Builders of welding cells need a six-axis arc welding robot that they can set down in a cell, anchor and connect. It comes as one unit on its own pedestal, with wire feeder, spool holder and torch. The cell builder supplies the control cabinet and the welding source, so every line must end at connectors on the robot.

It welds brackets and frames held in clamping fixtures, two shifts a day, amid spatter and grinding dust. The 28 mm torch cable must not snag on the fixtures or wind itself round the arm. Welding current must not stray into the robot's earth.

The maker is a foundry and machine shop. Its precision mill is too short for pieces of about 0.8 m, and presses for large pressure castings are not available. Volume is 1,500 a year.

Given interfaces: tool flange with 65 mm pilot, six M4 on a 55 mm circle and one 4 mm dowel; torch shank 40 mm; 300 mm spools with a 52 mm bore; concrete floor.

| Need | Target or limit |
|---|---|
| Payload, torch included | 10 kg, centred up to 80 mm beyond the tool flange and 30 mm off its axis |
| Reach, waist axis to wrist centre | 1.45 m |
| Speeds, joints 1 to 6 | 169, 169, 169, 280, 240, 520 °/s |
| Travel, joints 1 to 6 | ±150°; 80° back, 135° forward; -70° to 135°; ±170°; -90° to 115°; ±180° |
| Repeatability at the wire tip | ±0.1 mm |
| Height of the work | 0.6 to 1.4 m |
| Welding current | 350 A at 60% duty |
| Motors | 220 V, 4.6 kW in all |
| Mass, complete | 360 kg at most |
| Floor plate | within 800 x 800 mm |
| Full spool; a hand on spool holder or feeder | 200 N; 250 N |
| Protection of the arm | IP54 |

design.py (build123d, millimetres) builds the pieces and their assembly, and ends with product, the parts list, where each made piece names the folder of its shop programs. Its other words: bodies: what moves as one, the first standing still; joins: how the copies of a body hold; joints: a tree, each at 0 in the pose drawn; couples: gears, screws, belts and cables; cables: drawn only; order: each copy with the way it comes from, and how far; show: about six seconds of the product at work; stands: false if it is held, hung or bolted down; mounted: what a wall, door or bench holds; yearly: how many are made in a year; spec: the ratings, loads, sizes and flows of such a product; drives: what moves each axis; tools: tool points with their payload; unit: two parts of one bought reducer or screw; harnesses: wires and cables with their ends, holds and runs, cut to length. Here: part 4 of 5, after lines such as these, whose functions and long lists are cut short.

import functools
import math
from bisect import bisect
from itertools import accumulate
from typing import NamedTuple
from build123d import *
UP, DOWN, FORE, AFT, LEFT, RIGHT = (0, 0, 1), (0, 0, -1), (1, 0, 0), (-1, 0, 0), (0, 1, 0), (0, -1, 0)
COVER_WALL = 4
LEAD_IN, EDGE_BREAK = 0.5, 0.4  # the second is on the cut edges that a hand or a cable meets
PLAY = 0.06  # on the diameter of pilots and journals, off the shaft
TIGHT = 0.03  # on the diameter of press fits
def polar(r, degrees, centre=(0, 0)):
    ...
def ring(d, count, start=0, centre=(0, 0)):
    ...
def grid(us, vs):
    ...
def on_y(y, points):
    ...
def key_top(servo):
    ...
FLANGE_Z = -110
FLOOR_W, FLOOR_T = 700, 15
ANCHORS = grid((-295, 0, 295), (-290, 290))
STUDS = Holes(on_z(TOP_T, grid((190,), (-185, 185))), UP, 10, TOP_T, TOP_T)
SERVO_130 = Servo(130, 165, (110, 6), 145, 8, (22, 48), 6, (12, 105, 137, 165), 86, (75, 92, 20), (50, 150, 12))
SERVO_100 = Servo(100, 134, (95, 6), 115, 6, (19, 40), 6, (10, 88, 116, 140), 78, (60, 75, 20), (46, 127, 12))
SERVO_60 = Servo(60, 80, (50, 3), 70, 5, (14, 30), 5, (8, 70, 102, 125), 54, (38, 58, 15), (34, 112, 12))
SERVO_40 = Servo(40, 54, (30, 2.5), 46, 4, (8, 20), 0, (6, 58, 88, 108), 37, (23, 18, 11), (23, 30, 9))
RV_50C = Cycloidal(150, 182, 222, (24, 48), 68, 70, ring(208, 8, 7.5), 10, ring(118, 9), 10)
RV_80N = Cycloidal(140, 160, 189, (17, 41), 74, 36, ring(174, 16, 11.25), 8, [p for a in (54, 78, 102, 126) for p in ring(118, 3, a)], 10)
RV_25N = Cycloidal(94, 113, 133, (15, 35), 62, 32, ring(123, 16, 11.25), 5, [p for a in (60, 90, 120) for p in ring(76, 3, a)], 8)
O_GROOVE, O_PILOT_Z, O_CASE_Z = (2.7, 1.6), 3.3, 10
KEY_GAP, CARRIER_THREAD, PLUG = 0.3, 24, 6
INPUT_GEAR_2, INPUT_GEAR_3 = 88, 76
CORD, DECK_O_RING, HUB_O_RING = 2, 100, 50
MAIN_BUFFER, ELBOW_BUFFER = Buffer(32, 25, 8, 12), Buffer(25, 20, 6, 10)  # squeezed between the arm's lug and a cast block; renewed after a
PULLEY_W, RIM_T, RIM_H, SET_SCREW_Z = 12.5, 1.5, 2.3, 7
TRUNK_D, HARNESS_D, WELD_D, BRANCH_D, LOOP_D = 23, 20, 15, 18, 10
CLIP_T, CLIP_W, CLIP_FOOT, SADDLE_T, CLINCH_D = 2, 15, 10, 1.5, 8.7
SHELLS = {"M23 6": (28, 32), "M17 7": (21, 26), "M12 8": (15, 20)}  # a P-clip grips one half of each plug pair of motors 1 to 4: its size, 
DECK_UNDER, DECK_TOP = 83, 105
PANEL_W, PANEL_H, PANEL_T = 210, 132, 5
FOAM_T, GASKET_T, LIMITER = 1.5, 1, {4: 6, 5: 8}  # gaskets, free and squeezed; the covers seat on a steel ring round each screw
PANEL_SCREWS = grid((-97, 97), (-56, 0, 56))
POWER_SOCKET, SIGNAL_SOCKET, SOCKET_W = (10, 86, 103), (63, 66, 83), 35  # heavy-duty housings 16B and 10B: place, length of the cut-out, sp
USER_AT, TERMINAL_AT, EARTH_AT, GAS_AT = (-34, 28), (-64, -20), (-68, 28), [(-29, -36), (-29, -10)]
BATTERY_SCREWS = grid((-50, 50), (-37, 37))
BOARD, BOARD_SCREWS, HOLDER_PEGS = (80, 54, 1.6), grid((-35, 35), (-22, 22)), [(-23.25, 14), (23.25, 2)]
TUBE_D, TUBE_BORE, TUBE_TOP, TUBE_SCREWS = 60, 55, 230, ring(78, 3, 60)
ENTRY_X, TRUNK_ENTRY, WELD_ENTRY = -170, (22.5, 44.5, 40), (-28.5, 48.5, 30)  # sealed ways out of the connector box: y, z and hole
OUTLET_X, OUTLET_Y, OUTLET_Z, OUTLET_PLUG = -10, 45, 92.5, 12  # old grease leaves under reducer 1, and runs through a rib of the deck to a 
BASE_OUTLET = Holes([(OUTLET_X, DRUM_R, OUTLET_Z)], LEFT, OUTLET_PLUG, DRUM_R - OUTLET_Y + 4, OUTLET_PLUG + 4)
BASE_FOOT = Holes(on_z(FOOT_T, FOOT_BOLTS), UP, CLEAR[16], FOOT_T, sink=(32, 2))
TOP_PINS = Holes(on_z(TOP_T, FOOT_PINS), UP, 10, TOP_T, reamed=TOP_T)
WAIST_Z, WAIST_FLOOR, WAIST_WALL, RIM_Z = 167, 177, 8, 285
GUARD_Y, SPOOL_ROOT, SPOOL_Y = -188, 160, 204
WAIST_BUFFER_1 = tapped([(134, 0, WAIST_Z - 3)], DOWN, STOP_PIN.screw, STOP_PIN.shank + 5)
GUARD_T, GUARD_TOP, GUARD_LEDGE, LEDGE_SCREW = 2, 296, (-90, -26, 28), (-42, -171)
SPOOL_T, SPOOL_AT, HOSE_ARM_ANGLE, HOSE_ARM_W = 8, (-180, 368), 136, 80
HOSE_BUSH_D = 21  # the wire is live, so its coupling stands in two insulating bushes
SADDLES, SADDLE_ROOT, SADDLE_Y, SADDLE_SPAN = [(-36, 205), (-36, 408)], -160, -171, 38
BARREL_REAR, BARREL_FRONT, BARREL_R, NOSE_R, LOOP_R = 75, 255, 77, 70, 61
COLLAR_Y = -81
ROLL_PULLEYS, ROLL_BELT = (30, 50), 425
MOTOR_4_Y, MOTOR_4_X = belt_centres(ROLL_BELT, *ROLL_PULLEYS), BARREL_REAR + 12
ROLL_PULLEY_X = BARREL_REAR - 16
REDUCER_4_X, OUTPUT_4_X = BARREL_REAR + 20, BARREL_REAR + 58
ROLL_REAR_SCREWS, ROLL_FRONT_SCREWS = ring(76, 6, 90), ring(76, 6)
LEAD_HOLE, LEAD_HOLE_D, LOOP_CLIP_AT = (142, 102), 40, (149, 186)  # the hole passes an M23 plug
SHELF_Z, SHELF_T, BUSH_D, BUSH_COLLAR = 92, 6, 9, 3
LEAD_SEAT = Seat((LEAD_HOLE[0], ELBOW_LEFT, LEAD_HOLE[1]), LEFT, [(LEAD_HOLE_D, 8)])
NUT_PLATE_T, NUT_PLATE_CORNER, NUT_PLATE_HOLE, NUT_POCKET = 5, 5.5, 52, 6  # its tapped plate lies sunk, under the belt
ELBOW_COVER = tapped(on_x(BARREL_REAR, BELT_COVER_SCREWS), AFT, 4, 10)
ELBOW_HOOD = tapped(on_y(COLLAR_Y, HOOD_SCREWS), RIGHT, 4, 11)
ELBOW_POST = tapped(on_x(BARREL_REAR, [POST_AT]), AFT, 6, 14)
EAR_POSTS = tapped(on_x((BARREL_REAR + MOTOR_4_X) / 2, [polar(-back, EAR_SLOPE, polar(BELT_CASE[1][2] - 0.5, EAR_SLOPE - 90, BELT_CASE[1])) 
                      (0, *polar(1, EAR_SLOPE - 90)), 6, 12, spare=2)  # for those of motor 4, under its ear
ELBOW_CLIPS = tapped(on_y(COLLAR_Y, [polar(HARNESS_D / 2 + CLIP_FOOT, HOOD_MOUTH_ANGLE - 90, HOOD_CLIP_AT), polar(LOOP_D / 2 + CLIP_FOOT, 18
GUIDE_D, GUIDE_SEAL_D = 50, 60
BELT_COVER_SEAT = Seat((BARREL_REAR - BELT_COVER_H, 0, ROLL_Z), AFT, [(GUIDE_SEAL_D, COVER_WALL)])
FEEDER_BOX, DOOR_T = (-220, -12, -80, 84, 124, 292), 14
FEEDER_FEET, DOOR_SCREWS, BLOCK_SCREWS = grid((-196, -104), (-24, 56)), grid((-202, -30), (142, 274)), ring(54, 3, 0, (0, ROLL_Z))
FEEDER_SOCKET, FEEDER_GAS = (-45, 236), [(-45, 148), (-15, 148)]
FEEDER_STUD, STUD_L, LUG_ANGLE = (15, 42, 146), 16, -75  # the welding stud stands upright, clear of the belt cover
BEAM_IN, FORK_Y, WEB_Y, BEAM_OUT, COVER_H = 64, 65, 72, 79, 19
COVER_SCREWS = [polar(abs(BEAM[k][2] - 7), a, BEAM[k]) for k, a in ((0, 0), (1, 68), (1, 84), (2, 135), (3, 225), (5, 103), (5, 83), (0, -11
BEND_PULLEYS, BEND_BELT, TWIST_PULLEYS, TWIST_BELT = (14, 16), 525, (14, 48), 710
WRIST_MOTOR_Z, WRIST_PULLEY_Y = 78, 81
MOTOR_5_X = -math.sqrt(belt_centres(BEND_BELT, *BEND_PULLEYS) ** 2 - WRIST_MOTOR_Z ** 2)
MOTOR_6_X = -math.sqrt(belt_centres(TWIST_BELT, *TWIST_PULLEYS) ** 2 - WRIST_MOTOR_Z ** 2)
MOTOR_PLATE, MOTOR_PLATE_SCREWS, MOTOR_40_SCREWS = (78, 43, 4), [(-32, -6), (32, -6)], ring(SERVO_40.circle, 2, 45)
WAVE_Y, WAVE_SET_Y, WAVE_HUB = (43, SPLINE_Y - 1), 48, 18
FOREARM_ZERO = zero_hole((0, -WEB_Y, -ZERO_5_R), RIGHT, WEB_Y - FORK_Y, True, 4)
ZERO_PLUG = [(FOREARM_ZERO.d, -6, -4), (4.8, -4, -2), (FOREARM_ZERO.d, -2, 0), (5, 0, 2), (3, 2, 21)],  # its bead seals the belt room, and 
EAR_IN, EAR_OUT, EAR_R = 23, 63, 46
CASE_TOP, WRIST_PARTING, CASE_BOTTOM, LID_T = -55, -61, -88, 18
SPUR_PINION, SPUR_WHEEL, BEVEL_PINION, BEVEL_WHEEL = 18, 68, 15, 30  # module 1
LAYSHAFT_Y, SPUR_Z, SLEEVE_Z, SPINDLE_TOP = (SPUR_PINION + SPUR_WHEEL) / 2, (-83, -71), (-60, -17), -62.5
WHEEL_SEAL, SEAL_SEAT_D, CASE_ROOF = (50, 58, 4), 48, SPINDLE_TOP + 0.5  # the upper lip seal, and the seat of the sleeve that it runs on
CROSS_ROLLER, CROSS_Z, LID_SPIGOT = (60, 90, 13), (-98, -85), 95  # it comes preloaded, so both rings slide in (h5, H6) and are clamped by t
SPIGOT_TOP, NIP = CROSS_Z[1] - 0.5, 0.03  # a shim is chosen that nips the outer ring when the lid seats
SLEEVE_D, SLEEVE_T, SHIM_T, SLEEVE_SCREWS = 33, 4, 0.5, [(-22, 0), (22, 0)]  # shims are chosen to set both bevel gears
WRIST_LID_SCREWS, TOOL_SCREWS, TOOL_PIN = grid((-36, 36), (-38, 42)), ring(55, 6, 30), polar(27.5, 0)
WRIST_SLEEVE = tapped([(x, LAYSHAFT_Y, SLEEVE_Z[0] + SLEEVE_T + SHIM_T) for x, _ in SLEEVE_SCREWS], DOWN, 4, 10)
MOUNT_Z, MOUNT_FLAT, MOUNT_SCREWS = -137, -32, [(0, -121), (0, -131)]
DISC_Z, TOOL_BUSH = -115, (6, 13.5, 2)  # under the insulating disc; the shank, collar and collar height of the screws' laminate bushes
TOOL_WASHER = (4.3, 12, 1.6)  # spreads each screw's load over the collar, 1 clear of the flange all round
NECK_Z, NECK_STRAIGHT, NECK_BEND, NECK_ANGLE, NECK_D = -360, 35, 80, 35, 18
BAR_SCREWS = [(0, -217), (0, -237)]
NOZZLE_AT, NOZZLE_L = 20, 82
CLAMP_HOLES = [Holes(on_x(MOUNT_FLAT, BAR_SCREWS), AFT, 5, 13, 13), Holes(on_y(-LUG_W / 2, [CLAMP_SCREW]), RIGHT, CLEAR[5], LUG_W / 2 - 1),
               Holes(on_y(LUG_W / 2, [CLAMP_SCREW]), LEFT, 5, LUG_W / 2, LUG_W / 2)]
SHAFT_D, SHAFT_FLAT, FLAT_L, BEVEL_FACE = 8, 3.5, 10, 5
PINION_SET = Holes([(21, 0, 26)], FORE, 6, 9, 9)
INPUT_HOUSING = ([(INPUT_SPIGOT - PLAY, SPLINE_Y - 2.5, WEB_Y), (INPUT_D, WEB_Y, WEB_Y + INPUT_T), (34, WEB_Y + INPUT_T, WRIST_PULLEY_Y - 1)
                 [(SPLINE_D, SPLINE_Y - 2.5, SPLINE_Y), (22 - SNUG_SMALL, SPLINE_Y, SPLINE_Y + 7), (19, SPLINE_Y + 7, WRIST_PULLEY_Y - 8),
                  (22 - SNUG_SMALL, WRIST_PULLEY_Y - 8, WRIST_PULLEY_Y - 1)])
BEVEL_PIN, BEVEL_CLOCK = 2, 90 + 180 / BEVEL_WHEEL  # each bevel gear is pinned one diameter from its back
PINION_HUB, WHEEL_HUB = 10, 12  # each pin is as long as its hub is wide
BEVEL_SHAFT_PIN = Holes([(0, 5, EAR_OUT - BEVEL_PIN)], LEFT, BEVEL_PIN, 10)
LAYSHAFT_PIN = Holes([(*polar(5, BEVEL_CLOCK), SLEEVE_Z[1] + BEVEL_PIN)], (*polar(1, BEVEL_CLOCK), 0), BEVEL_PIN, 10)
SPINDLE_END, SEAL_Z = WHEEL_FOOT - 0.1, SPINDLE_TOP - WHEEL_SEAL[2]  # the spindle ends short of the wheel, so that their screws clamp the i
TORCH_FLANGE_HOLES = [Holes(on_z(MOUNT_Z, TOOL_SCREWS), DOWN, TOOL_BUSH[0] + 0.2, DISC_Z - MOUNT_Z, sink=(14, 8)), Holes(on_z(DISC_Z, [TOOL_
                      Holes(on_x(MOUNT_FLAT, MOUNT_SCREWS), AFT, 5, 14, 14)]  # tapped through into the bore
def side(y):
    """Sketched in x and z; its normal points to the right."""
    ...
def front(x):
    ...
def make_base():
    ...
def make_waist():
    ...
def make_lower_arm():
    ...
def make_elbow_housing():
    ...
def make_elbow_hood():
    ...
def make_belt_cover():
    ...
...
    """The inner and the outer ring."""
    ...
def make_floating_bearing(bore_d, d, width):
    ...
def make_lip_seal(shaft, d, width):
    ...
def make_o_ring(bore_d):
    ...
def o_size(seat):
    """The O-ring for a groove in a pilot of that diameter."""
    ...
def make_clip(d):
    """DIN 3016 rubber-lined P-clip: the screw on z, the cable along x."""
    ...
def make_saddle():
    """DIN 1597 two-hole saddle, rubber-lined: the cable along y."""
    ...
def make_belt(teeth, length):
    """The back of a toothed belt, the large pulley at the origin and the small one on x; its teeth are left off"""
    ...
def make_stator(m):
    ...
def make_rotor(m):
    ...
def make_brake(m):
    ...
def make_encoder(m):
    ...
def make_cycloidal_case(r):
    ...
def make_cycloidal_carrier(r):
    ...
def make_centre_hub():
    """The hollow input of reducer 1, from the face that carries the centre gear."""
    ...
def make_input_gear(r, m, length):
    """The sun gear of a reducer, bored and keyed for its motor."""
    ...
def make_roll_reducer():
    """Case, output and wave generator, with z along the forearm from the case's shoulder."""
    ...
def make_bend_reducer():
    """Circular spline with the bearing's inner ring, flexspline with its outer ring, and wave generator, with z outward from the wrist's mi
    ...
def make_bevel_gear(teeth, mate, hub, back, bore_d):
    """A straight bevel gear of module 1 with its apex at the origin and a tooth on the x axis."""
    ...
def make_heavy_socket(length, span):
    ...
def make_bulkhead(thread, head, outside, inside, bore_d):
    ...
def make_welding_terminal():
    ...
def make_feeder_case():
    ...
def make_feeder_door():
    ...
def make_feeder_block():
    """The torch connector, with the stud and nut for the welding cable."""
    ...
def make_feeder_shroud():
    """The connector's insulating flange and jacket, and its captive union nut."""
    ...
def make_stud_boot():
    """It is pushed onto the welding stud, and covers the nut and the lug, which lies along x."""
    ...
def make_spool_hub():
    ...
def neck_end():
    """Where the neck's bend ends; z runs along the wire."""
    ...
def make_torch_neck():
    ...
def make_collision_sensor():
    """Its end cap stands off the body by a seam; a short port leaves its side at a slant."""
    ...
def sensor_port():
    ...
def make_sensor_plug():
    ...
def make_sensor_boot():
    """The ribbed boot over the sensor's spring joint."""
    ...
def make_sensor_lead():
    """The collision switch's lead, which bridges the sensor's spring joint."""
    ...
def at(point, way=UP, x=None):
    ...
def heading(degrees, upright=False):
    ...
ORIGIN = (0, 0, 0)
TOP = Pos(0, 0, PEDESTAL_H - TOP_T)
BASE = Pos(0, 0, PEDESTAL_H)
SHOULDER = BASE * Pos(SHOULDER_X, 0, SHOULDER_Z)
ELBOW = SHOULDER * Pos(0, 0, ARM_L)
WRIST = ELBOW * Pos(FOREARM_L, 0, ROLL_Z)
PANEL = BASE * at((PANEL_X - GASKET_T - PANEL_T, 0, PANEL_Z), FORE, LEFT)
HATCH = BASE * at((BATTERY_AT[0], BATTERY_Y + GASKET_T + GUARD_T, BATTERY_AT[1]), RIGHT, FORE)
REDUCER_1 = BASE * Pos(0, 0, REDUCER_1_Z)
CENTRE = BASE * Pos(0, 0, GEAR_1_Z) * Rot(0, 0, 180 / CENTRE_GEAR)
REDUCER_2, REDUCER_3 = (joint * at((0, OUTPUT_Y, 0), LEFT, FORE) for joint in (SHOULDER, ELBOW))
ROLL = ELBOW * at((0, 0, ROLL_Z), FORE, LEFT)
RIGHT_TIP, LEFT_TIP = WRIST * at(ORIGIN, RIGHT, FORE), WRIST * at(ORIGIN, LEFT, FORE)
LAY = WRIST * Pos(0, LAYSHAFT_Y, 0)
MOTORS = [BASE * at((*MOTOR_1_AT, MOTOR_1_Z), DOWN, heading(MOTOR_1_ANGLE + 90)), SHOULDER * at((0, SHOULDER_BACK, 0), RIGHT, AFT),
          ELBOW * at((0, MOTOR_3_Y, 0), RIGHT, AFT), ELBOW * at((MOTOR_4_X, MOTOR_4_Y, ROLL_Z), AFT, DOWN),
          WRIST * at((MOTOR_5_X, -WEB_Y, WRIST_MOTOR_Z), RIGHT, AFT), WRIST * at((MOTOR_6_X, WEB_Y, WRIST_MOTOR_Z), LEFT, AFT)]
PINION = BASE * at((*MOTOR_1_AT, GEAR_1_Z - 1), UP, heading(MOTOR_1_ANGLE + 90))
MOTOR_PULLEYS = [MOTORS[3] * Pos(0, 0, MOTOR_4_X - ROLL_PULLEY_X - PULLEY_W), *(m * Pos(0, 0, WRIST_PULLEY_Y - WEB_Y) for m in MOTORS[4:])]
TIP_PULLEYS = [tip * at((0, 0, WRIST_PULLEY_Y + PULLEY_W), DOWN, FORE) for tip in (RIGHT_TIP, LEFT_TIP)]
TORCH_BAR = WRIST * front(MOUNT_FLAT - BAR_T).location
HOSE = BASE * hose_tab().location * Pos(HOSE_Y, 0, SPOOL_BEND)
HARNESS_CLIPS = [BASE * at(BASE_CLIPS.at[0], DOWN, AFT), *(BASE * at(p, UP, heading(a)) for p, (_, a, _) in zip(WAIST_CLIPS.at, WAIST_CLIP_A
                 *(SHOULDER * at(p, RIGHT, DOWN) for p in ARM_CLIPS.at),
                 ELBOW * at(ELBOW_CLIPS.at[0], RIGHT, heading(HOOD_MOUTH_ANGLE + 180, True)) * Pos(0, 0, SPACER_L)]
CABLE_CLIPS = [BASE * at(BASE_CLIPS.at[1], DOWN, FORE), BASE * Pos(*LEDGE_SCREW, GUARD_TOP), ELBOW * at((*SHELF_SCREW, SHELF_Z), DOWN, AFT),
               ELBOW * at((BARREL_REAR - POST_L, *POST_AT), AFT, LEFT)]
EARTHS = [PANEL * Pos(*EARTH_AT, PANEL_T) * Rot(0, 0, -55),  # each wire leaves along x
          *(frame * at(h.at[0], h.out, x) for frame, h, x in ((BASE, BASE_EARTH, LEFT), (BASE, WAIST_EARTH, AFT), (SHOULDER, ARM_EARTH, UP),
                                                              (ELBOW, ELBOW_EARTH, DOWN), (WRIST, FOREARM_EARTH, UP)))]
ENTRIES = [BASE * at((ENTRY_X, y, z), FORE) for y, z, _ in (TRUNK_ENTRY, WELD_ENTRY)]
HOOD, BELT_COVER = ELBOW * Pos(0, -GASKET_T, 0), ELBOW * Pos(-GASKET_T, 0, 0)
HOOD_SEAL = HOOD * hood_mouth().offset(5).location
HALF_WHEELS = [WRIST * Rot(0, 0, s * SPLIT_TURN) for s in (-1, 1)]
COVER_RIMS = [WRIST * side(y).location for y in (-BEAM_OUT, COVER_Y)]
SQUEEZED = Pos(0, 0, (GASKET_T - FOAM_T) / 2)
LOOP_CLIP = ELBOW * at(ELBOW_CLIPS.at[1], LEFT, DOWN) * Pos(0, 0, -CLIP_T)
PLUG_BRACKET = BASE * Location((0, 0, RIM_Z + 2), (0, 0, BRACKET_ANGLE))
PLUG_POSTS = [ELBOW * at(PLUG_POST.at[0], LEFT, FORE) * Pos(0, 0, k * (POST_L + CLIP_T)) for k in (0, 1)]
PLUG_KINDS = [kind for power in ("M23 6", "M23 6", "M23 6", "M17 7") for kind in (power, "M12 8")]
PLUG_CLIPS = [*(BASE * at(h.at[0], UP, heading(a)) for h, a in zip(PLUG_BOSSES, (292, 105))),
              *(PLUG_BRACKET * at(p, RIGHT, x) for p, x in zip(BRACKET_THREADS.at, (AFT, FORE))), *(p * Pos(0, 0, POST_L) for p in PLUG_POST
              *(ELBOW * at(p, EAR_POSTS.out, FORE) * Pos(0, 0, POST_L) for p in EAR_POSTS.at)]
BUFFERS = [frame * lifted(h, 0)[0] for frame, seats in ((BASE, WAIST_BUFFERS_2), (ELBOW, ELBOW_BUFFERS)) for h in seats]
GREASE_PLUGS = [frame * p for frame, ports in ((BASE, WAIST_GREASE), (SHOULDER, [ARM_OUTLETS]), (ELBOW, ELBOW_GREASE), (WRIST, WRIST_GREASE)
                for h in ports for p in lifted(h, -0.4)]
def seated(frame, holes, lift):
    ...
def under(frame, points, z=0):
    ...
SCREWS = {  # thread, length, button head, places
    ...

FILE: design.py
    "Tool screw": (4, 30, False, seated(WRIST, TORCH_FLANGE_HOLES[0], TOOL_BUSH[2] + TOOL_WASHER[2] - TORCH_FLANGE_HOLES[0].sink[1])),
    "Torch bar screw": (5, 25, False, under(TORCH_BAR, MOUNT_SCREWS + BAR_SCREWS)),
    "Torch clamp screw": (5, 20, False, seated(WRIST, CLAMP_HOLES[1], 0)),
}


def screws(name):
    d, length, button, places = SCREWS[name]
    return [place * make_screw(d, length, button) for place in places]


def each(places, piece):
    return [place * piece for place in places]


if __name__ == "__main__":
    centre_bearing, roll_bearing, spindle_bearing = make_floating_bearing(70, 90, 10), make_bearing(100, 125, 13), make_bearing(*CROSS_ROLLER)
    bevel_bearing, lay_bearing, thin_bearing = make_bearing(8, 16, 5), make_bearing(8, 22, 7), make_floating_bearing(50, 65, 7)
    limiter_places = [*(rim * Pos(*p) for rim in COVER_RIMS for p in COVER_SCREWS), *(HATCH * Pos(*p, GUARD_T) for p in BATTERY_SCREWS),
                      *seated(ELBOW, ELBOW_COVER, 0), *seated(ELBOW, ELBOW_HOOD, 0)]
    bevel_places = [LEFT_TIP * Pos(0, 0, y) for y in (EAR_OUT + SHIM_T, 75)]
    lay_places = [LAY * Pos(0, 0, z) for z in (SLEEVE_Z[0], SLEEVE_Z[1] - 7)]
    input_places = [RIGHT_TIP * Pos(0, 0, y) for _, y, _ in INPUT_HOUSING[1][1::2]]
    roll_reducer, bend_reducer = make_roll_reducer(), make_bend_reducer()
    torch_nut = make_nut(NECK_D - 6, 34, 20)
    assembly = Compound(children=[
        Location() * make_floor_plate(),  # Floor plate-1
        *each([Location((0, 0, FLOOR_T), (0, 0, a)) for a in (0, 180)], make_pedestal_wall()),  # Pedestal wall
        TOP * make_top_plate(),  # Top plate-1
        *each([Pos(x, y, 0) for x, y in ANCHORS], make_pin(16, 62)),  # Anchor
        *each([Pos(x, y, FLOOR_T) for x, y in ANCHORS] + seated(BASE, BASE_FOOT, -2), make_ring(17, 30, 3)),  # Washer
        *each([Pos(x, y, FLOOR_T + 3) for x, y in ANCHORS], make_nut(16, 24, 14.8)),  # Anchor nut
        *each(seated(TOP, STUDS, 52), plain(([(10, -70, 0)],))),  # Stud
        *each(seated(TOP, STUDS, 0), make_nut(10, 16, 5)),  # Stud nut
        *each(seated(TOP, TOP_PINS, -16), make_pin(10, 30)),  # Foot dowel
        BASE * make_base(),  # Base-1
        BASE * Pos(0, 0, DECK_UNDER) * make_cable_tube(),  # Cable tube-1
        *each([BASE * at((0, 0, DECK_UNDER - 5), DOWN), BASE * Pos(0, 0, TUBE_TOP)], make_tube_liner()),  # Tube liner
        BASE * Pos(0, 0, DECK_UNDER + O_GROOVE[1] / 2) * make_o_ring(TUBE_D),  # Tube O-ring-1
        REDUCER_1 * Pos(0, 0, -O_GROOVE[1] / 2) * make_o_ring(DECK_O_RING),  # Deck O-ring-1
        PANEL * make_connector_panel(),  # Connector panel-1
        PANEL * Pos(0, 0, PANEL_T) * SQUEEZED * make_panel_gasket(),  # Panel gasket-1
        *each([PANEL * Pos(*p, PANEL_T) for p in PANEL_SCREWS], make_ring(5.3, LIMITER[5], GASKET_T)),  # Panel limiter
        PANEL * Pos(POWER_SOCKET[0], 0) * make_heavy_socket(*POWER_SOCKET[1:]),  # Power socket-1
        PANEL * Pos(SIGNAL_SOCKET[0], 0) * make_heavy_socket(*SIGNAL_SOCKET[1:]),  # Signal socket-1
        ENTRIES[0] * make_entry_seal(TRUNK_ENTRY[2], TRUNK_D),  # Trunk seal-1
        ENTRIES[1] * make_entry_seal(WELD_ENTRY[2], WELD_D),  # Cable seal-1
        PANEL * Pos(*USER_AT) * make_bulkhead(20, 29, 24, 16, 15),  # Feeder socket-1
        PANEL * Pos(*TERMINAL_AT) * make_welding_terminal(),  # Welding terminal-1
        *each([PANEL * Pos(*p, PANEL_T) for p in (USER_AT, TERMINAL_AT)], make_nut(20, 30, 10)),  # Socket nut
        *each([PANEL * Pos(*p) for p in GAS_AT], make_bulkhead(12, 17, 20, 16, 4)),  # Gas bulkhead
        *each([PANEL * Pos(*p, PANEL_T) for p in GAS_AT], make_nut(12, 18, 6)),  # Bulkhead nut
        *each(EARTHS, make_ring(5.3, 10, 1)),  # Earth washer
        HATCH * make_battery_cover(),  # Battery cover-1
        HATCH * Pos(0, 0, GUARD_T) * SQUEEZED * make_battery_gasket(),  # Battery gasket-1
        *each([HATCH * Pos(*p) for p in BOARD_SCREWS], plain(([(4.2, 0, 8)], [(0, 0, 2), (3, 2, 8)]), 0)),  # Standoff
        HATCH * Pos(0, 0, 8) * make_battery_board(),  # Battery board-1
        REDUCER_1 * make_cycloidal_carrier(RV_50C),  # Waist reducer carrier-1
        REDUCER_1 * make_cycloidal_case(RV_50C),  # Waist reducer case-1
        CENTRE * make_centre_hub(),  # Waist reducer input-1
        REDUCER_1 * Pos(0, 0, RV_50C.faces[1] + O_CASE_Z) * make_o_ring(o_size(RV_50C.body)),  # Waist O-ring-1
        CENTRE * make_centre_gear(),  # Centre gear-1
        CENTRE * Pos(0, 0, 20) * centre_bearing[0],  # Centre bearing inner-1
        CENTRE * Pos(0, 0, 20) * centre_bearing[1],  # Centre bearing outer-1
        CENTRE * at((0, 0, 40), DOWN) * make_lip_seal(TUBE_D - PLAY, 75, 8),  # Tube seal-1
        BASE * make_waist(),  # Waist-1
        *each(MOTORS[:2], make_stator(SERVO_130)),  # Large motor stator
        *each(MOTORS[:2], make_rotor(SERVO_130)),  # Large motor rotor
        *each(MOTORS[:2], make_brake(SERVO_130)),  # Large motor brake
        *each(MOTORS[:2], make_encoder(SERVO_130)),  # Large motor encoder
        *each([m * Pos(0, 0, O_PILOT_Z) for m in MOTORS[:2]], make_o_ring(o_size(SERVO_130.pilot[0]))),  # Large motor O-ring
        PINION * make_waist_pinion(),  # Waist pinion-1
        PINION * at((key_top(SERVO_130) - KEY_GAP + 6, 0, PINION_SET.at[0][2]), FORE) * make_set_screw(6, 6),  # Pinion set screw-1
        BASE * make_waist_guard(),  # Waist guard-1
        CABLE_CLIPS[1] * at((0, 0, -GUARD_T), DOWN) * plain(([(CLINCH_D, -0.9, 0), (11, 0, 4)], [(6, -0.9, 4)]), 0),  # Clinch nut-1
        BASE * Pos(0, 0, RIM_Z + 2) * make_waist_lid(),  # Waist lid-1
        BASE * make_spool_arm(),  # Spool arm-1
        BASE * at((SPOOL_AT[0], SPOOL_Y + SPOOL_T, SPOOL_AT[1]), LEFT) * make_spool_hub(),  # Spool hub-1
        *each([HOSE, HOSE * at((0, 0, SPOOL_T), DOWN)], make_bush(16, HOSE_BUSH_D, 40, BUSH_COLLAR, SPOOL_T / 2 - 0.2)),  # Coupling bush
        HOSE * at((0, 0, SPOOL_T + BUSH_COLLAR), DOWN) * make_bulkhead(16, 32, 60, 24, 5),  # Hose coupling-1
        HOSE * at((0, 0, -BUSH_COLLAR), DOWN) * make_nut(16, 24, 8),  # Coupling nut-1
        seated(BASE, WAIST_BUFFER_1, 0)[0] * make_stop_pin(),  # Stop pin-1
        *each(BUFFERS[:2], make_buffer(MAIN_BUFFER)),  # Buffer
        *each(BUFFERS[2:], make_buffer(ELBOW_BUFFER)),  # Elbow buffer
        *each(HARNESS_CLIPS[:2], make_clip(TRUNK_D)),  # Trunk clip
        *each(HARNESS_CLIPS[2:], make_clip(HARNESS_D)),  # Harness clip
        *each(CABLE_CLIPS, make_clip(WELD_D)),  # Cable clip
        REDUCER_2 * make_cycloidal_case(RV_80N),  # Shoulder reducer case-1
        REDUCER_2 * make_cycloidal_carrier(RV_80N),  # Shoulder reducer carrier-1
        MOTORS[1] * make_input_gear(RV_80N, SERVO_130, INPUT_GEAR_2),  # Shoulder reducer input-1
        REDUCER_2 * Pos(0, 0, RV_80N.faces[1] + O_CASE_Z) * make_o_ring(o_size(RV_80N.body)),  # Shoulder O-ring-1
        SHOULDER * make_lower_arm(),  # Lower arm-1
        *each([p * Pos(0, 0, -O_GROOVE[1] / 2) for p in (REDUCER_2, REDUCER_3)], make_o_ring(HUB_O_RING)),  # Hub O-ring
        *each([SHOULDER * at(p, RIGHT, FORE) for p in on_y(SADDLE_Y, SADDLES)], make_saddle()),  # Saddle
        REDUCER_3 * make_cycloidal_case(RV_25N),  # Elbow reducer case-1
        REDUCER_3 * make_cycloidal_carrier(RV_25N),  # Elbow reducer carrier-1
        MOTORS[2] * make_input_gear(RV_25N, SERVO_100, INPUT_GEAR_3),  # Elbow reducer input-1
        REDUCER_3 * Pos(0, 0, RV_25N.faces[1] + O_CASE_Z) * make_o_ring(o_size(RV_25N.body)),  # Elbow O-ring-1
        ELBOW * make_elbow_housing(),  # Elbow housing-1
        MOTORS[2] * make_stator(SERVO_100),  # Elbow motor stator-1
        MOTORS[2] * make_rotor(SERVO_100),  # Elbow motor rotor-1
        MOTORS[2] * make_brake(SERVO_100),  # Elbow motor brake-1
        MOTORS[2] * make_encoder(SERVO_100),  # Elbow motor encoder-1
        MOTORS[2] * Pos(0, 0, O_PILOT_Z) * make_o_ring(o_size(SERVO_100.pilot[0])),  # Elbow motor O-ring-1
        HOOD * make_elbow_hood(),  # Elbow hood-1
        HOOD_SEAL * make_hood_seal(),  # Hood seal-1
        ELBOW * side(COLLAR_Y).location * SQUEEZED * make_hood_gasket(),  # Hood gasket-1
        *each(seated(ELBOW, ELBOW_POST, 0) + PLUG_POSTS + seated(ELBOW, EAR_POSTS, 0), make_cable_post()),  # Cable post
        PLUG_BRACKET * make_plug_bracket(),  # Plug bracket-1
        *each(PLUG_CLIPS[0:6:2], make_clip(SHELLS["M23 6"][0])),  # Power plug clip
        PLUG_CLIPS[6] * make_clip(SHELLS["M17 7"][0]),  # Roll plug clip-1
        *each(PLUG_CLIPS[1::2], make_clip(SHELLS["M12 8"][0])),  # Encoder plug clip
        seated(ELBOW, ELBOW_CLIPS, 0)[0] * make_clip_spacer(),  # Clip spacer-1
        LOOP_CLIP * make_clip(LOOP_D),  # Loop clip-1
        ELBOW * at(LEAD_SEAT.at, LEFT) * plain(([(LEAD_HOLE_D, -8, 0), (LEAD_HOLE_D + 8, 0, 4)], [(BRANCH_D, -8, 4)])),  # Elbow grommet-1
        ELBOW * make_feeder_bracket(),  # Feeder bracket-1
        *each([ELBOW * Pos(*p) for p in FEEDER_FEET], make_insulator()),  # Insulator
        *each([ELBOW * Pos(*p, SHELF_Z) for p in FEEDER_FEET], make_bush(6, BUSH_D, 18, BUSH_COLLAR, SHELF_T - 0.5)),  # Insulating bush
        ELBOW * make_feeder_case(),  # Feeder case-1
        ELBOW * make_feeder_door(),  # Feeder door-1
        ELBOW * make_feeder_block(),  # Feeder block-1
        ELBOW * make_feeder_shroud(),  # Feeder shroud-1
        ELBOW * at(FEEDER_STUD, UP, heading(LUG_ANGLE)) * make_stud_boot(),  # Stud boot-1
        MOTORS[3] * make_stator(SERVO_60),  # Roll motor stator-1
        MOTORS[3] * make_rotor(SERVO_60),  # Roll motor rotor-1
        MOTORS[3] * make_brake(SERVO_60),  # Roll motor brake-1
        MOTORS[3] * make_encoder(SERVO_60),  # Roll motor encoder-1

        MOTORS[3] * Pos(0, 0, MOTOR_4_X - BARREL_REAR - NUT_POCKET) * make_nut_plate(),  # Nut plate-1
        MOTOR_PULLEYS[0] * make_roll_motor_pulley(),  # Roll motor pulley-1
        ROLL * Pos(0, 0, ROLL_PULLEY_X) * make_roll_pulley(),  # Roll pulley-1
        ROLL * Pos(0, 0, ROLL_PULLEY_X) * make_belt(ROLL_PULLEYS, ROLL_BELT),  # Roll belt-1
        BELT_COVER * make_belt_cover(),  # Belt cover-1
        BELT_COVER * front(BARREL_REAR).location * SQUEEZED * make_belt_gasket(),  # Belt gasket-1
        BELT_COVER * at(BELT_COVER_SEAT.at, FORE) * make_lip_seal(GUIDE_D - PLAY, GUIDE_SEAL_D, COVER_WALL),  # Guide seal-1
        ROLL * Pos(0, 0, REDUCER_4_X) * roll_reducer[0],  # Roll reducer case-1
        ROLL * Pos(0, 0, REDUCER_4_X) * roll_reducer[1],  # Roll reducer output-1
        ROLL * Pos(0, 0, REDUCER_4_X) * roll_reducer[2],  # Roll wave generator-1
        ROLL * Pos(0, 0, OUTPUT_4_X) * make_roll_tube(),  # Roll tube-1
        ROLL * Pos(0, 0, OUTPUT_4_X) * make_guide_tube(),  # Guide tube-1
        ROLL * Pos(*ROLL_REAR_SCREWS[0], OUTPUT_4_X + 112) * make_ring(LOOP_D, 13.4, 14, LEAD_IN),  # Loop grommet-1
        ROLL * Pos(0, 0, BARREL_FRONT - 13) * roll_bearing[0],  # Roll bearing inner-1
        ROLL * Pos(0, 0, BARREL_FRONT - 13) * roll_bearing[1],  # Roll bearing outer-1
        WRIST * make_forearm(),  # Forearm-1
        seated(WRIST, FOREARM_ZERO, 0)[0] * plain(ZERO_PLUG),  # Mastering plug-1
        *each([rim * SQUEEZED for rim in COVER_RIMS], make_cover_gasket()),  # Cover gasket
        *each(limiter_places, make_ring(4.3, LIMITER[4], GASKET_T)),  # Cover limiter
        WRIST * make_right_cover(),  # Right cover-1
        WRIST * make_left_cover(),  # Left cover-1
        *each(MOTORS[4:], make_stator(SERVO_40)),  # Wrist motor stator
        *each(MOTORS[4:], make_rotor(SERVO_40)),  # Wrist motor rotor
        *each(MOTORS[4:], make_brake(SERVO_40)),  # Wrist motor brake
        *each(MOTORS[4:], make_encoder(SERVO_40)),  # Wrist motor encoder
        *each([WRIST * at((x, y, WRIST_MOTOR_Z), RIGHT, FORE) for x, y in ((MOTOR_5_X, -WEB_Y), (MOTOR_6_X, WEB_Y + MOTOR_PLATE[2]))], make_motor_plate()),  # Motor plate
        *each(MOTOR_PULLEYS[1:], make_wrist_motor_pulley()),  # Wrist motor pulley
        TIP_PULLEYS[0] * make_bend_pulley(),  # Bend pulley-1
        TIP_PULLEYS[1] * make_twist_pulley(),  # Twist pulley-1
        *each([p * at((r + 4, 0, SET_SCREW_Z), FORE) for p, r in zip(MOTOR_PULLEYS + TIP_PULLEYS, [key_top(SERVO_60) - KEY_GAP] + 4 * [SHAFT_FLAT])], make_set_screw(4, 4)),  # Pulley set screw
        WRIST * at((0, -WRIST_PULLEY_Y, 0), RIGHT, (MOTOR_5_X, 0, WRIST_MOTOR_Z)) * make_belt(BEND_PULLEYS, BEND_BELT),  # Bend belt-1
        WRIST * at((0, WRIST_PULLEY_Y, 0), LEFT, (MOTOR_6_X, 0, WRIST_MOTOR_Z)) * make_belt(TWIST_PULLEYS, TWIST_BELT),  # Twist belt-1
        RIGHT_TIP * bend_reducer[0],  # Bend reducer case-1
        RIGHT_TIP * bend_reducer[1],  # Bend reducer output-1
        RIGHT_TIP * bend_reducer[2],  # Bend wave generator-1
        *each([RIGHT_TIP * at((0, 0, WAVE_SET_Y), out) * Pos(0, 0, r + 5) for out, r in ((FORE, SHAFT_FLAT), (LEFT, SHAFT_D / 2))], make_set_screw(3, 5)),  # Wave set screw
        RIGHT_TIP * make_input_housing(),  # Input housing-1
        RIGHT_TIP * make_input_shaft(),  # Input shaft-1
        *each(input_places, lay_bearing[0]),  # Input bearing inner
        *each(input_places, lay_bearing[1]),  # Input bearing outer
        RIGHT_TIP * Pos(0, 0, WRIST_PULLEY_Y - 1) * make_ring(SHAFT_D + 0.1, 12, 1),  # Pulley spacer-1
        WRIST * make_wrist_housing(),  # Wrist housing-1
        LEFT_TIP * make_trunnion(),  # Trunnion-1
        LEFT_TIP * Pos(0, 0, 66) * thin_bearing[0],  # Thin bearing inner-1
        LEFT_TIP * Pos(0, 0, 66) * thin_bearing[1],  # Thin bearing outer-1
        LEFT_TIP * Pos(0, 0, EAR_OUT) * make_ring(SHAFT_D + 0.1, 10, SHIM_T),  # Pinion shim-1
        LEFT_TIP * make_bevel_shaft(),  # Bevel shaft-1
        *each(bevel_places, bevel_bearing[0]),  # Bevel bearing inner
        *each(bevel_places, bevel_bearing[1]),  # Bevel bearing outer
        LAY * at(ORIGIN, LEFT, DOWN) * make_bevel_gear(BEVEL_PINION, BEVEL_WHEEL, PINION_HUB, EAR_OUT - LAYSHAFT_Y, 6),  # Bevel pinion-1
        LAY * at(ORIGIN, DOWN, heading(90 + 180 / BEVEL_WHEEL)) * make_bevel_gear(BEVEL_WHEEL, BEVEL_PINION, WHEEL_HUB, -SLEEVE_Z[1], SHAFT_D),  # Bevel wheel-1
        seated(LEFT_TIP, BEVEL_SHAFT_PIN, -PINION_HUB)[0] * make_ring(1.2, BEVEL_PIN + TIGHT, PINION_HUB),  # Spring pin-1
        seated(LAY, LAYSHAFT_PIN, -(LAYSHAFT_PIN.depth + WHEEL_HUB) / 2)[0] * make_ring(1.2, BEVEL_PIN + TIGHT, WHEEL_HUB),  # Long spring pin-1
        LAY * make_layshaft(),  # Layshaft-1
        LAY * make_bearing_sleeve(),  # Bearing sleeve-1
        *each(seated(WRIST, WRIST_SLEEVE, 0), make_ring(4.1, 8, SHIM_T)),  # Sleeve shim
        *each(lay_places, lay_bearing[0]),  # Layshaft bearing inner
        *each(lay_places, lay_bearing[1]),  # Layshaft bearing outer
        WRIST * make_spindle(),  # Spindle-1
        HALF_WHEELS[0] * make_lower_wheel(),  # Lower wheel-1
        HALF_WHEELS[1] * make_upper_wheel(),  # Upper wheel-1
        WRIST * Pos(0, 0, SEAL_Z) * make_lip_seal(*WHEEL_SEAL),  # Wheel seal-1
        WRIST * make_seal_sleeve(),  # Seal sleeve-1
        WRIST * Pos(0, 0, CROSS_Z[0] - SHIM_T) * make_ring(80, CROSS_ROLLER[1] - 0.2, SHIM_T + NIP),  # Bearing shim-1
        WRIST * Pos(0, 0, CROSS_Z[0]) * spindle_bearing[0],  # Spindle bearing inner-1
        WRIST * Pos(0, 0, CROSS_Z[0]) * spindle_bearing[1],  # Spindle bearing outer-1
        WRIST * make_wrist_lid(),  # Wrist lid-1
        WRIST * Pos(0, 0, CASE_BOTTOM - LID_T + LEAD_IN) * make_lip_seal(65 - PLAY, 78, 7),  # Spindle seal-1
        WRIST * Pos(*TOOL_PIN, FLANGE_Z - 11) * make_pin(4 + 2 * TIGHT, 16),  # Tool dowel-1
        *each(GREASE_PLUGS, make_set_screw(PLUG, 6)),  # Grease plug
        seated(BASE, BASE_OUTLET, -1)[0] * make_set_screw(OUTLET_PLUG, 12),  # Outlet plug-1
        WRIST * make_insulating_disc(),  # Insulating disc-1
        *each([WRIST * Pos(*p, MOUNT_Z + TORCH_FLANGE_HOLES[0].sink[1]) for p in TOOL_SCREWS], make_bush(4, *TOOL_BUSH, 18)),  # Tool bush
        *each(seated(WRIST, TORCH_FLANGE_HOLES[0], TOOL_BUSH[2] - TORCH_FLANGE_HOLES[0].sink[1]), make_ring(*TOOL_WASHER)),  # Tool washer
        WRIST * make_torch_flange(),  # Torch flange-1
        TORCH_BAR * make_torch_bar(),  # Torch bar-1
        WRIST * make_torch_clamp(),  # Torch clamp-1
        WRIST * plain(([(38, -180, -140), (32, -140, -100)], [(6, -180, -100)])),  # Torch socket-1
        *each([WRIST * Location((0, 0, z), (0, 0, 30)) for z in (-200, NECK_Z)], torch_nut),  # Torch nut
        WRIST * make_collision_sensor(),  # Collision sensor-1
        WRIST * sensor_port().location * make_sensor_plug(),  # Sensor plug-1
        WRIST * make_sensor_boot(),  # Sensor boot-1
        WRIST * Rot(0, 0, 60) * make_sensor_lead(),  # Sensor lead-1
        WRIST * make_torch_neck(),  # Torch neck-1
        WRIST * neck_end().offset(NOZZLE_AT).location * plain(([(22, 0, 62), (19, 62, NOZZLE_L)], [(15, 0, NOZZLE_L)])),  # Gas nozzle-1
        WRIST * neck_end().offset(NOZZLE_AT).location * plain(([(12, 0, 45), (7, 45, NOZZLE_L)], [(1.4, 0, NOZZLE_L)])),  # Contact tip-1
        *screws("Foot bolt"),  # Foot bolt
        *screws("Base reducer screw"),  # Base reducer screw
        *screws("Tube screw"),  # Tube screw
        *screws("Panel screw"),  # Panel screw
        *screws("Socket screw"),  # Socket screw
        *screws("Earth screw"),  # Earth screw
        *screws("Hatch screw"),  # Hatch screw
        *screws("Board screw"),  # Board screw
        *screws("Waist reducer screw"),  # Waist reducer screw
        *screws("Centre gear screw"),  # Centre gear screw
        *screws("Waist motor screw"),  # Waist motor screw
        *screws("Shoulder motor screw"),  # Shoulder motor screw
        *screws("Shoulder case screw"),  # Shoulder case screw
        *screws("Shoulder gear screw"),  # Shoulder gear screw
        *screws("Shoulder hub screw"),  # Shoulder hub screw
        *screws("Guard screw"),  # Guard screw
        *screws("Lid screw"),  # Lid screw
        *screws("Spool arm screw"),  # Spool arm screw
        *screws("Spool hub screw"),  # Spool hub screw
        *screws("Short clip screw"),  # Short clip screw
        *screws("Clip screw"),  # Clip screw
        *screws("Spacer screw"),  # Spacer screw
        *screws("Post screw"),  # Post screw
        *screws("Long post screw"),  # Long post screw
        *screws("Plug bracket screw"),  # Plug bracket screw
        *screws("Saddle screw"),  # Saddle screw
        *screws("Elbow hub screw"),  # Elbow hub screw
        *screws("Elbow case screw"),  # Elbow case screw
        *screws("Elbow motor screw"),  # Elbow motor screw
        *screws("Elbow gear screw"),  # Elbow gear screw
        *screws("Hood screw"),  # Hood screw
        *screws("Bracket screw"),  # Bracket screw
        *screws("Feeder screw"),  # Feeder screw
        *screws("Door screw"),  # Door screw
        *screws("Block screw"),  # Block screw
        *screws("Roll case screw"),  # Roll case screw
        *screws("Roll motor screw"),  # Roll motor screw
        *screws("Roll pulley screw"),  # Roll pulley screw
        *screws("Belt cover screw"),  # Belt cover screw
        *screws("Roll tube screw"),  # Roll tube screw
        *screws("Forearm screw"),  # Forearm screw
        *screws("Bend motor screw"),  # Bend motor screw
        *screws("Twist motor screw"),  # Twist motor screw
        *screws("Bend plate screw"),  # Bend plate screw
        *screws("Twist plate screw"),  # Twist plate screw
        *screws("Right cover screw"),  # Right cover screw
        *screws("Left cover screw"),  # Left cover screw
        *screws("Bend case screw"),  # Bend case screw
        *screws("Spline screw"),  # Spline screw
        *screws("Bend output screw"),  # Bend output screw
        *screws("Trunnion screw"),  # Trunnion screw
        *screws("Sleeve screw"),  # Sleeve screw
        *screws("Wheel screw"),  # Wheel screw
        *screws("Wrist lid screw"),  # Wrist lid screw
        *screws("Tool screw"),  # Tool screw
        *screws("Torch bar screw"),  # Torch bar screw
        *screws("Torch clamp screw"),  # Torch clamp screw
    ])


# Wiring. The cabinet is left out: every line ends at the base's panel.
#   Motors 1 and 2  220 V from the cabinet's drives 1 and 2, 8 A (24 A peak), AWG16, power socket 1-8 (40 A), M23 power plugs (630 V 28 A)
#   Motor 3         drive 3, 6.5 A (20 A peak), AWG18, power socket 9-12 (40 A), M23 power plug
#   Motor 4         drive 4, 2.6 A (8 A peak), AWG22, power socket 13-16 (10 A), M17 power plug (630 V 14 A)
#   Motors 5 and 6  drives 5 and 6, 1 A (3 A peak), AWG24, power socket 17-24 (10 A), Mini-Fit plugs (600 V 9 A) under the hood and at the motors
#   Brakes          24 V from the drives' brake outputs, 0.25 to 0.8 A, signal socket 1-12; the stop circuit cuts drives and brake supply
#   Encoders        5 V 0.15 A and RS-485 from their drives, signal socket 13-54, plugs of their own, each with a pin for the screen;
#                   3.6 V back-up from the battery board
#   Earth           2.5 mm2 from the power socket to panel, base, waist, lower arm and elbow, and 1 mm2 on to the forearm
#   Feeder          24 V 3.5 A, encoder, gas valve and collision switch from the welding source, 14 cores, feeder socket 1-14,
#                   the signal pairs under a screen on pin 15;
#                   feeder, hose coupling and torch mount are insulated from the arm, so that no welding current finds the earth wire
#   Arc             350 A at 60% duty from the welding source, 70 mm2 extra-flexible cable (the source's own leads have 50), welding terminal
def spot(frame, *point):
    return [round(v, 3) for v in (frame * Pos(*point)).position]


def way(frame, direction):
    return [round(a - b, 3) for a, b in zip(spot(frame, *direction), spot(frame))]


def spots(frame, *points):
    return [spot(frame, *p) for p in points]


def end(copy, by, frame, point, out, **more):
    return {"on": copy, "by": by, "at": spot(frame, *point), "out": way(frame, out), **more}


def hold(frame, point, along, **more):
    return {"at": spot(frame, *point), "along": way(frame, along), **more}


def clipped(copy, frame, d):
    return hold(frame, (0, -d / 2 - CLIP_FOOT, d / 2 + CLIP_T), FORE, by=copy)


def covered(cover, *via):
    return {"via": list(via), "cover": cover}


def power_wires(k, phase, brake, finish):
    """Phases, earth and brake of motor k. Each end is its name and its first pin."""
    size, amps, coil = PHASES[k - 1]
    phases = [(f"U{k}", "red", amps), (f"V{k}", "white", amps), (f"W{k}", "black", amps), ("PE", "green-yellow", 0)]
    return [*([net, pin(phase, n), pin(finish, n), f"{size} flex PTFE 600 V {colour}", a] for n, (net, colour, a) in enumerate(phases)),
            *([f"BRAKE{k}{pole}", pin(brake, n), pin(finish, n + 4), f"AWG24 flex PTFE 600 V {colour}", coil] for n, (pole, colour) in enumerate(zip("+-", ("yellow", "blue"))))]


def backup_wires(start, finish):
    """From the battery board to an encoder cable's third pair; both thin wires are crimped in one contact."""
    return [[net, pin(start, n), pin(finish, n + 5), f"AWG26 flex PTFE {colour}", amps] for n, (net, colour, amps) in enumerate(BACKUP_CORES)]


def earth_wire(start, finish, mm2=2.5):
    return ["PE", start, finish, f"{mm2} mm2 flex PTFE green-yellow"]


def encoder_cable(k, start, finish):
    return {"kind": "6x0.14 screened twisted-pair robot cable", "d": 4.7, "from": start[0], "to": finish[0],
            "cores": [[net.format(k), str(start[1] + n), str(finish[1] + n), colour, amps] for n, (net, colour, amps) in enumerate(ENCODER_CORES)]}


def pin(first_pin, n):
    return f"{first_pin[0]}.{first_pin[1] + n}"


def inline(name, sign, mates, **more):
    """One half of an inline pair: sign 1 is the half toward the base."""
    body, kind, frame, point, out = PLUGS[name]
    return {"body": body, "by": kind, "at": spot(frame, *point), "out": way(frame, [sign * v for v in out]), "mates": mates, "keyed": f"coded insert and sleeve, {name}", **more}


def clipped_pair(body, kind, clip, joint, base):
    """An inline pair in its clip; joint and base are the signs of the ways along the clip's x to the pair's joint and to the base."""
    d, offset = SHELLS[kind]
    return body, kind, clip, (joint * offset, -d / 2 - CLIP_FOOT, d / 2 + CLIP_T), (base, 0, 0)


def earth_ring(k):
    """A ring lug whose barrel takes the earth wire that comes and the one that goes on."""
    return end(f"Earth screw-{k}", "ring M5", EARTHS[k - 1], (0, 0, 1), FORE, row=way(EARTHS[k - 1], UP), mm2=6)


def socket_pins(socket, rows, columns):
    return {str(n): spot(PANEL, socket[0] + y, z, 10) for n, (z, y) in enumerate(grid(rows, columns), 1)}


MOTOR_COPIES = [("Large", 1), ("Large", 2), ("Elbow", 1), ("Roll", 1), ("Wrist", 1), ("Wrist", 2)]
PHASES = [("AWG16", 8, 0.8), ("AWG16", 8, 0.8), ("AWG18", 6.5, 0.7), ("AWG22", 2.6, 0.3), ("AWG24", 1, 0.25), ("AWG24", 1, 0.25)]  # wire, amps of a phase and of the brake
POWER_JACKETS = [(1.5, 9), (1.5, 9), (1, 8), (0.34, 6)]  # the motors' own cables: mm2 and diameter
BACKUP_CORES = [("VBAT", "orange", 0.001), ("GND", "brown", 0.001)]
ENCODER_CORES = [("ENC{} 5V", "red", 0.15), ("ENC{} 0V", "black", 0.15), ("ENC{} D+", "blue", 0.02), ("ENC{} D-", "white", 0.02), ("ENC{} SCREEN", "screen", 0), *BACKUP_CORES]
FEEDER_CORES = [("FEED+", "red 0.75 mm2", 3.5), ("FEED-", "black 0.75 mm2", 3.5), ("VALVE+", "brown", 0.3), ("VALVE-", "white", 0.3), ("TACHO 5V", "pink", 0.1),
                ("TACHO 0V", "grey", 0.1), ("TACHO A", "green", 0.02), ("TACHO B", "yellow", 0.02), ("CRASH 1", "blue", 0.02), ("CRASH 2", "violet", 0.02),
                ("INCH 1", "orange", 0.02), ("INCH 2", "white", 0.02), ("SENSE+", "red", 0.02), ("SENSE-", "blue", 0.02), ("FEEDER SCREEN", "screen", 0)]
PLUGS = {  # the motors come with two leads; where each inline pair lies, and the way on toward the base
    **{f"{lead}{k}": clipped_pair("waist" if k < 3 else "elbow", kind, clip, *signs) for (k, lead), kind, clip, signs in zip(
        grid(range(1, 5), ("motor", "encoder")), PLUG_KINDS, PLUG_CLIPS, ((1, 1), (-1, -1), (1, 1), (-1, -1), (-1, 1), (-1, 1), (-1, -1), (1, -1)))},
    "power": ("elbow", "Mini-Fit 2x7", ELBOW, (130, -124, 200), DOWN), "signal": ("elbow", "Micro-Fit 2x7", ELBOW, (164, -126, 200), DOWN),
    "motor5": ("forearm", "Mini-Fit 2x3", WRIST, (-276, -54, 88), AFT), "encoder5": ("forearm", "Micro-Fit 2x4", WRIST, (-280, -47, 70), AFT),
    "motor6": ("forearm", "Mini-Fit 2x3", WRIST, (-316, 8, 95), RIGHT), "encoder6": ("forearm", "Micro-Fit 2x4", WRIST, (-340, 4, 84), RIGHT)}
LEAD_RUNS = {"motor1": [142, *spots(BASE, (-142, 46, 300), (-143, 56, 258))], "encoder1": [200, *spots(BASE, (-142, 48, 355), (-152, 62, 295))],
             "motor2": [158, spot(BASE, 68, 82, 402)], "encoder2": [196, spot(BASE, 72, 120, 425)],
             "motor3": [145, spot(ELBOW, -92, 80, 33)], "encoder3": [155, spot(ELBOW, -74, 125, 30)], "motor4": [78], "encoder4": [92],
             "motor5": [35], "encoder5": [40], "motor6": [55], "encoder6": [70]}
POWER_ENDS = [*((f"motor{k}", 1) for k in range(1, 5)), ("power", 1), ("power", 7)]  # where each axis's lines leave the arm's harness
SIGNAL_STARTS = [("control", 13 + len(ENCODER_CORES) * k) for k in range(6)]
SIGNAL_ENDS = [*((f"encoder{k}", 1) for k in range(1, 5)), ("signal", 1), ("signal", 8)]
ROLL_LOOP = [(*polar(45, 235 + 45 * k), 150 + 3.6 * k) for k in range(20)]  # two turns round the roll tube, which wind up and out with axis 4
TRUNK_LOOP = [(-72, 45, 15), (-65, 95, -100), (-70, 130, -310), (-32, 70, -390), (6, 10, -310), (8, 8, -100), (8, 7, 130), (10, 6, 225), (25, 20, 290), (-10, 10, 325)]
WELD_LOOP = [(-85, -48, 15), (-80, -100, -80), (-85, -125, -330), (-50, -72, -400), (-14, -16, -330), (-12, -12, -35), (-12, -11, 85), (-11, -10, 150), (-10, -12, 235),
             (-30, -35, 330), (-105, -90, 335), (-110, -170, 322)]  # both hang in the pedestal, so that a long stretch lies along axis 1 to twist with it

ARM_HARNESS = {
    "name": "Arm", "after": "Bracket screw-1",
    "ends": {
        "drives": end("Power socket-1", "ferrule", PANEL, (POWER_SOCKET[0], 0, 10), UP, amps=10, pins=socket_pins(POWER_SOCKET, range(-30, 31, 10), (-12, -4, 4, 12))),
        "control": end("Signal socket-1", "ferrule", PANEL, (SIGNAL_SOCKET[0], 0, 10), UP, amps=4, pins=socket_pins(SIGNAL_SOCKET, range(-24, 25, 6), range(-10, 11, 4))),
        "user": end("Feeder socket-1", "solder", PANEL, (*USER_AT, 16), UP, pins={str(n): spot(PANEL, *p, 16) for n, p in enumerate(ring(12, len(FEEDER_CORES), 0, USER_AT), 1)}),
        **{name: earth_ring(k) for k, name in enumerate(("panel", "base", "waist", "arm", "elbow"), 1)},
        "battery": {"board": "Battery board-1", "ref": "J1"},
        **{f"{lead}{k}": inline(f"{lead}{k}", 1, f"{lead.title()} {k} lead.plug") for k in range(1, 5) for lead in ("motor", "encoder")},
        **{name: inline(name, 1, f"Forearm.{name}") for name in ("power", "signal")},
        "feeder": end("Feeder case-1", "M23 17", ELBOW, (FEEDER_BOX[0] - 12, *FEEDER_SOCKET), AFT),
        **{f"gas{k}": end(f"Gas bulkhead-{k}", "fitting", PANEL, (*p, 16), UP) for k, p in enumerate(GAS_AT, 1)},
        **{f"valve{k}": end("Feeder case-1", "fitting", ELBOW, (FEEDER_BOX[0] - 20, *p), AFT) for k, p in enumerate(FEEDER_GAS, 1)},
    },
    "holds": {
        **{f"trunk{k}": clipped(f"Trunk clip-{k}", frame, TRUNK_D) for k, frame in enumerate(HARNESS_CLIPS[:2], 1)},
        **{f"clip{k}": clipped(f"Harness clip-{k}", frame, HARNESS_D) for k, frame in enumerate(HARNESS_CLIPS[2:], 1)},
        "box": hold(ENTRIES[0], (0, 0, -22), UP),
        "entry": hold(ENTRIES[0], (0, 0, 4), UP, by="Trunk seal-1"),
        "grommet": hold(ELBOW, LEAD_SEAT.at, LEFT, by="Elbow grommet-1"),
        "shelf": clipped("Cable clip-3", CABLE_CLIPS[2], WELD_D),
    },
    "runs": [
        ["drives", 160, "box"], ["control", 165, "box"], ["user", 169, "box"], ["panel", 195, spot(PANEL, -42, 4, 42), "box"], ["base", 100, "box"], ["battery", 145, "box"], ["gas1", 170, "box"], ["gas2", 170, "box"],
        covered("grey sleeve", "box", 26, "entry", 38, "trunk1", 1440, *spots(BASE, *TRUNK_LOOP), "trunk2",
                150, spot(BASE, -76, -104, 302), "clip1", 440, *spots(SHOULDER, (-70, -146, -125), (-10, -144, -40), (-34, -136, 60)), "clip2",
                368, spot(SHOULDER, -44, -130, 310), "clip3", 332, *spots(ELBOW, (-44, -136, -55), (-8, -140, 26), (55, -128, 74)), "clip4"),
        covered("sleeve", "trunk2", 145, *spots(BASE, (-78, -85, 284), (-70, -122, 255)), "motor1"), covered("sleeve", "trunk2", 135, spot(BASE, -104, -58, 335), "motor2"),
        ["trunk2", 220, *spots(BASE, (-68, -82, 280), (-84, -108, 266)), "encoder1"],
        ["trunk2", 205, *spots(BASE, (-100, -75, 330), (-95, -35, 368)), "encoder2"],
        ["trunk2", 80, spot(BASE, -66, -80, 296), "waist"], ["clip2", 85, spot(SHOULDER, -30, -122, 176), "arm"], ["clip4", 85, spot(ELBOW, 116, -96, 170), "elbow"],
        covered("tape", "clip4", 225, *spots(ELBOW, (142, -106, 162), (165, -80, 166), (162, -40, 138), (143, 0, 104)), "grommet"),
        covered("sleeve", "grommet", 80, "motor3"), covered("sleeve", "grommet", 285, *spots(ELBOW, (105, 92, 92), (4, 112, 82), (-24, 110, 100)), "motor4"),
        ["grommet", 120, "encoder3"], ["grommet", 245, *spots(ELBOW, (115, 115, 86), (62, 142, 78), (34, 144, 100)), "encoder4"],
        covered("sleeve", "grommet", 405, *spots(ELBOW, (95, 88, 102), (20, 62, 92), (-100, 40, 80)), "shelf"),
        ["shelf", 320, spot(ELBOW, -365, -40, 150), "feeder"], ["shelf", 185, spot(ELBOW, -295, -30, 108), "valve1"], ["shelf", 165, spot(ELBOW, -290, -8, 112), "valve2"],
        covered("tape", "clip4", 62, "power"), covered("tape", "clip4", 85, "signal"),
    ],
    "wires": [earth_wire("drives.25", "panel.1"), earth_wire("drives.26", "base.1"),  # the socket's two earth contacts
              earth_wire("base.1", "waist.1"), earth_wire("waist.1", "arm.1"), earth_wire("arm.1", "elbow.1"), earth_wire("elbow.1", "power.13", 1),
              *(wire for k, finish in enumerate(POWER_ENDS, 1) for wire in power_wires(k, ("drives", 4 * k - 3), ("control", 2 * k - 1), finish)),
              *(wire for k, finish in enumerate(SIGNAL_STARTS, 1) for wire in backup_wires(("battery", 2 * k - 1), finish))],
    "cables": [
        *(encoder_cable(k, *ends) for k, ends in enumerate(zip(SIGNAL_STARTS, SIGNAL_ENDS), 1)),
        {"kind": "14x0.25 screened twisted-pair robot cable", "d": 8.4, "from": "user", "to": "feeder",  # the feed motor's pair lies outside the screen
         "cores": [[net, str(n), str(n), colour, amps] for n, (net, colour, amps) in enumerate(FEEDER_CORES, 1)]},
        *({"kind": "black PU hose 6x4", "d": 6, "from": f"gas{k}", "to": f"valve{k}"} for k in (1, 2)),
    ],
}

FOREARM_HARNESS = {  # wound on the roll tube before that goes into the barrel; it is renewed without the arm's harness
    "name": "Forearm", "after": "Loop grommet-1",
    "ends": {**{name: inline(name, -1, f"Arm.{name}", after="Bracket screw-1") for name in ("power", "signal")},
             **{f"{lead}{k}": inline(f"{lead}{k}", 1, f"{lead.title()} {k} lead.plug", fitted_in_place=True, after="Bracket screw-1") for k in (5, 6) for lead in ("motor", "encoder")},
             "earth": {**earth_ring(6), "fitted_in_place": True, "after": "Earth screw-6"}},
    "holds": {"loop": {**clipped("Loop clip-1", LOOP_CLIP, LOOP_D), "after": "Clip screw-7"},
              "bush": hold(ROLL, (*ROLL_REAR_SCREWS[0], OUTPUT_4_X + 119), UP, by="Loop grommet-1"),
              "duct": hold(WRIST, (-330, 0, 56), (0.8, 0, 0.6))},
    "runs": [covered("tape", "power", 100, spot(ELBOW, 140, -104, 234), "loop"), covered("tape", "signal", 110, spot(ELBOW, 158, -102, 234), "loop"),
             covered("tape", "loop", 890, *spots(ROLL, *ROLL_LOOP), "bush", 64, spot(WRIST, -360, 0, 38), "duct"),
             covered("tape", "duct", 85, spot(WRIST, -310, -28, 80), "motor5"), ["duct", 72, spot(WRIST, -312, -26, 68), "encoder5"],
             covered("tape", "duct", 80, spot(WRIST, -304, -22, 84), "motor6"), ["duct", 205, *spots(WRIST, (-298, -16, 72), (-316, -48, 80)), "encoder6"],
             ["duct", 100, *spots(WRIST, (-318, -30, 64), (-326, -64, 66)), "earth"]],
    "wires": [earth_wire("power.13", "earth.1", 1),
              *(wire for k, (name, n) in enumerate(POWER_ENDS[4:], 5) for wire in power_wires(k, (name, n), (name, n + 4), (f"motor{k}", 1)))],
    "cables": [encoder_cable(k, start, (f"encoder{k}", 1)) for k, start in enumerate(SIGNAL_ENDS[4:], 5)],
}
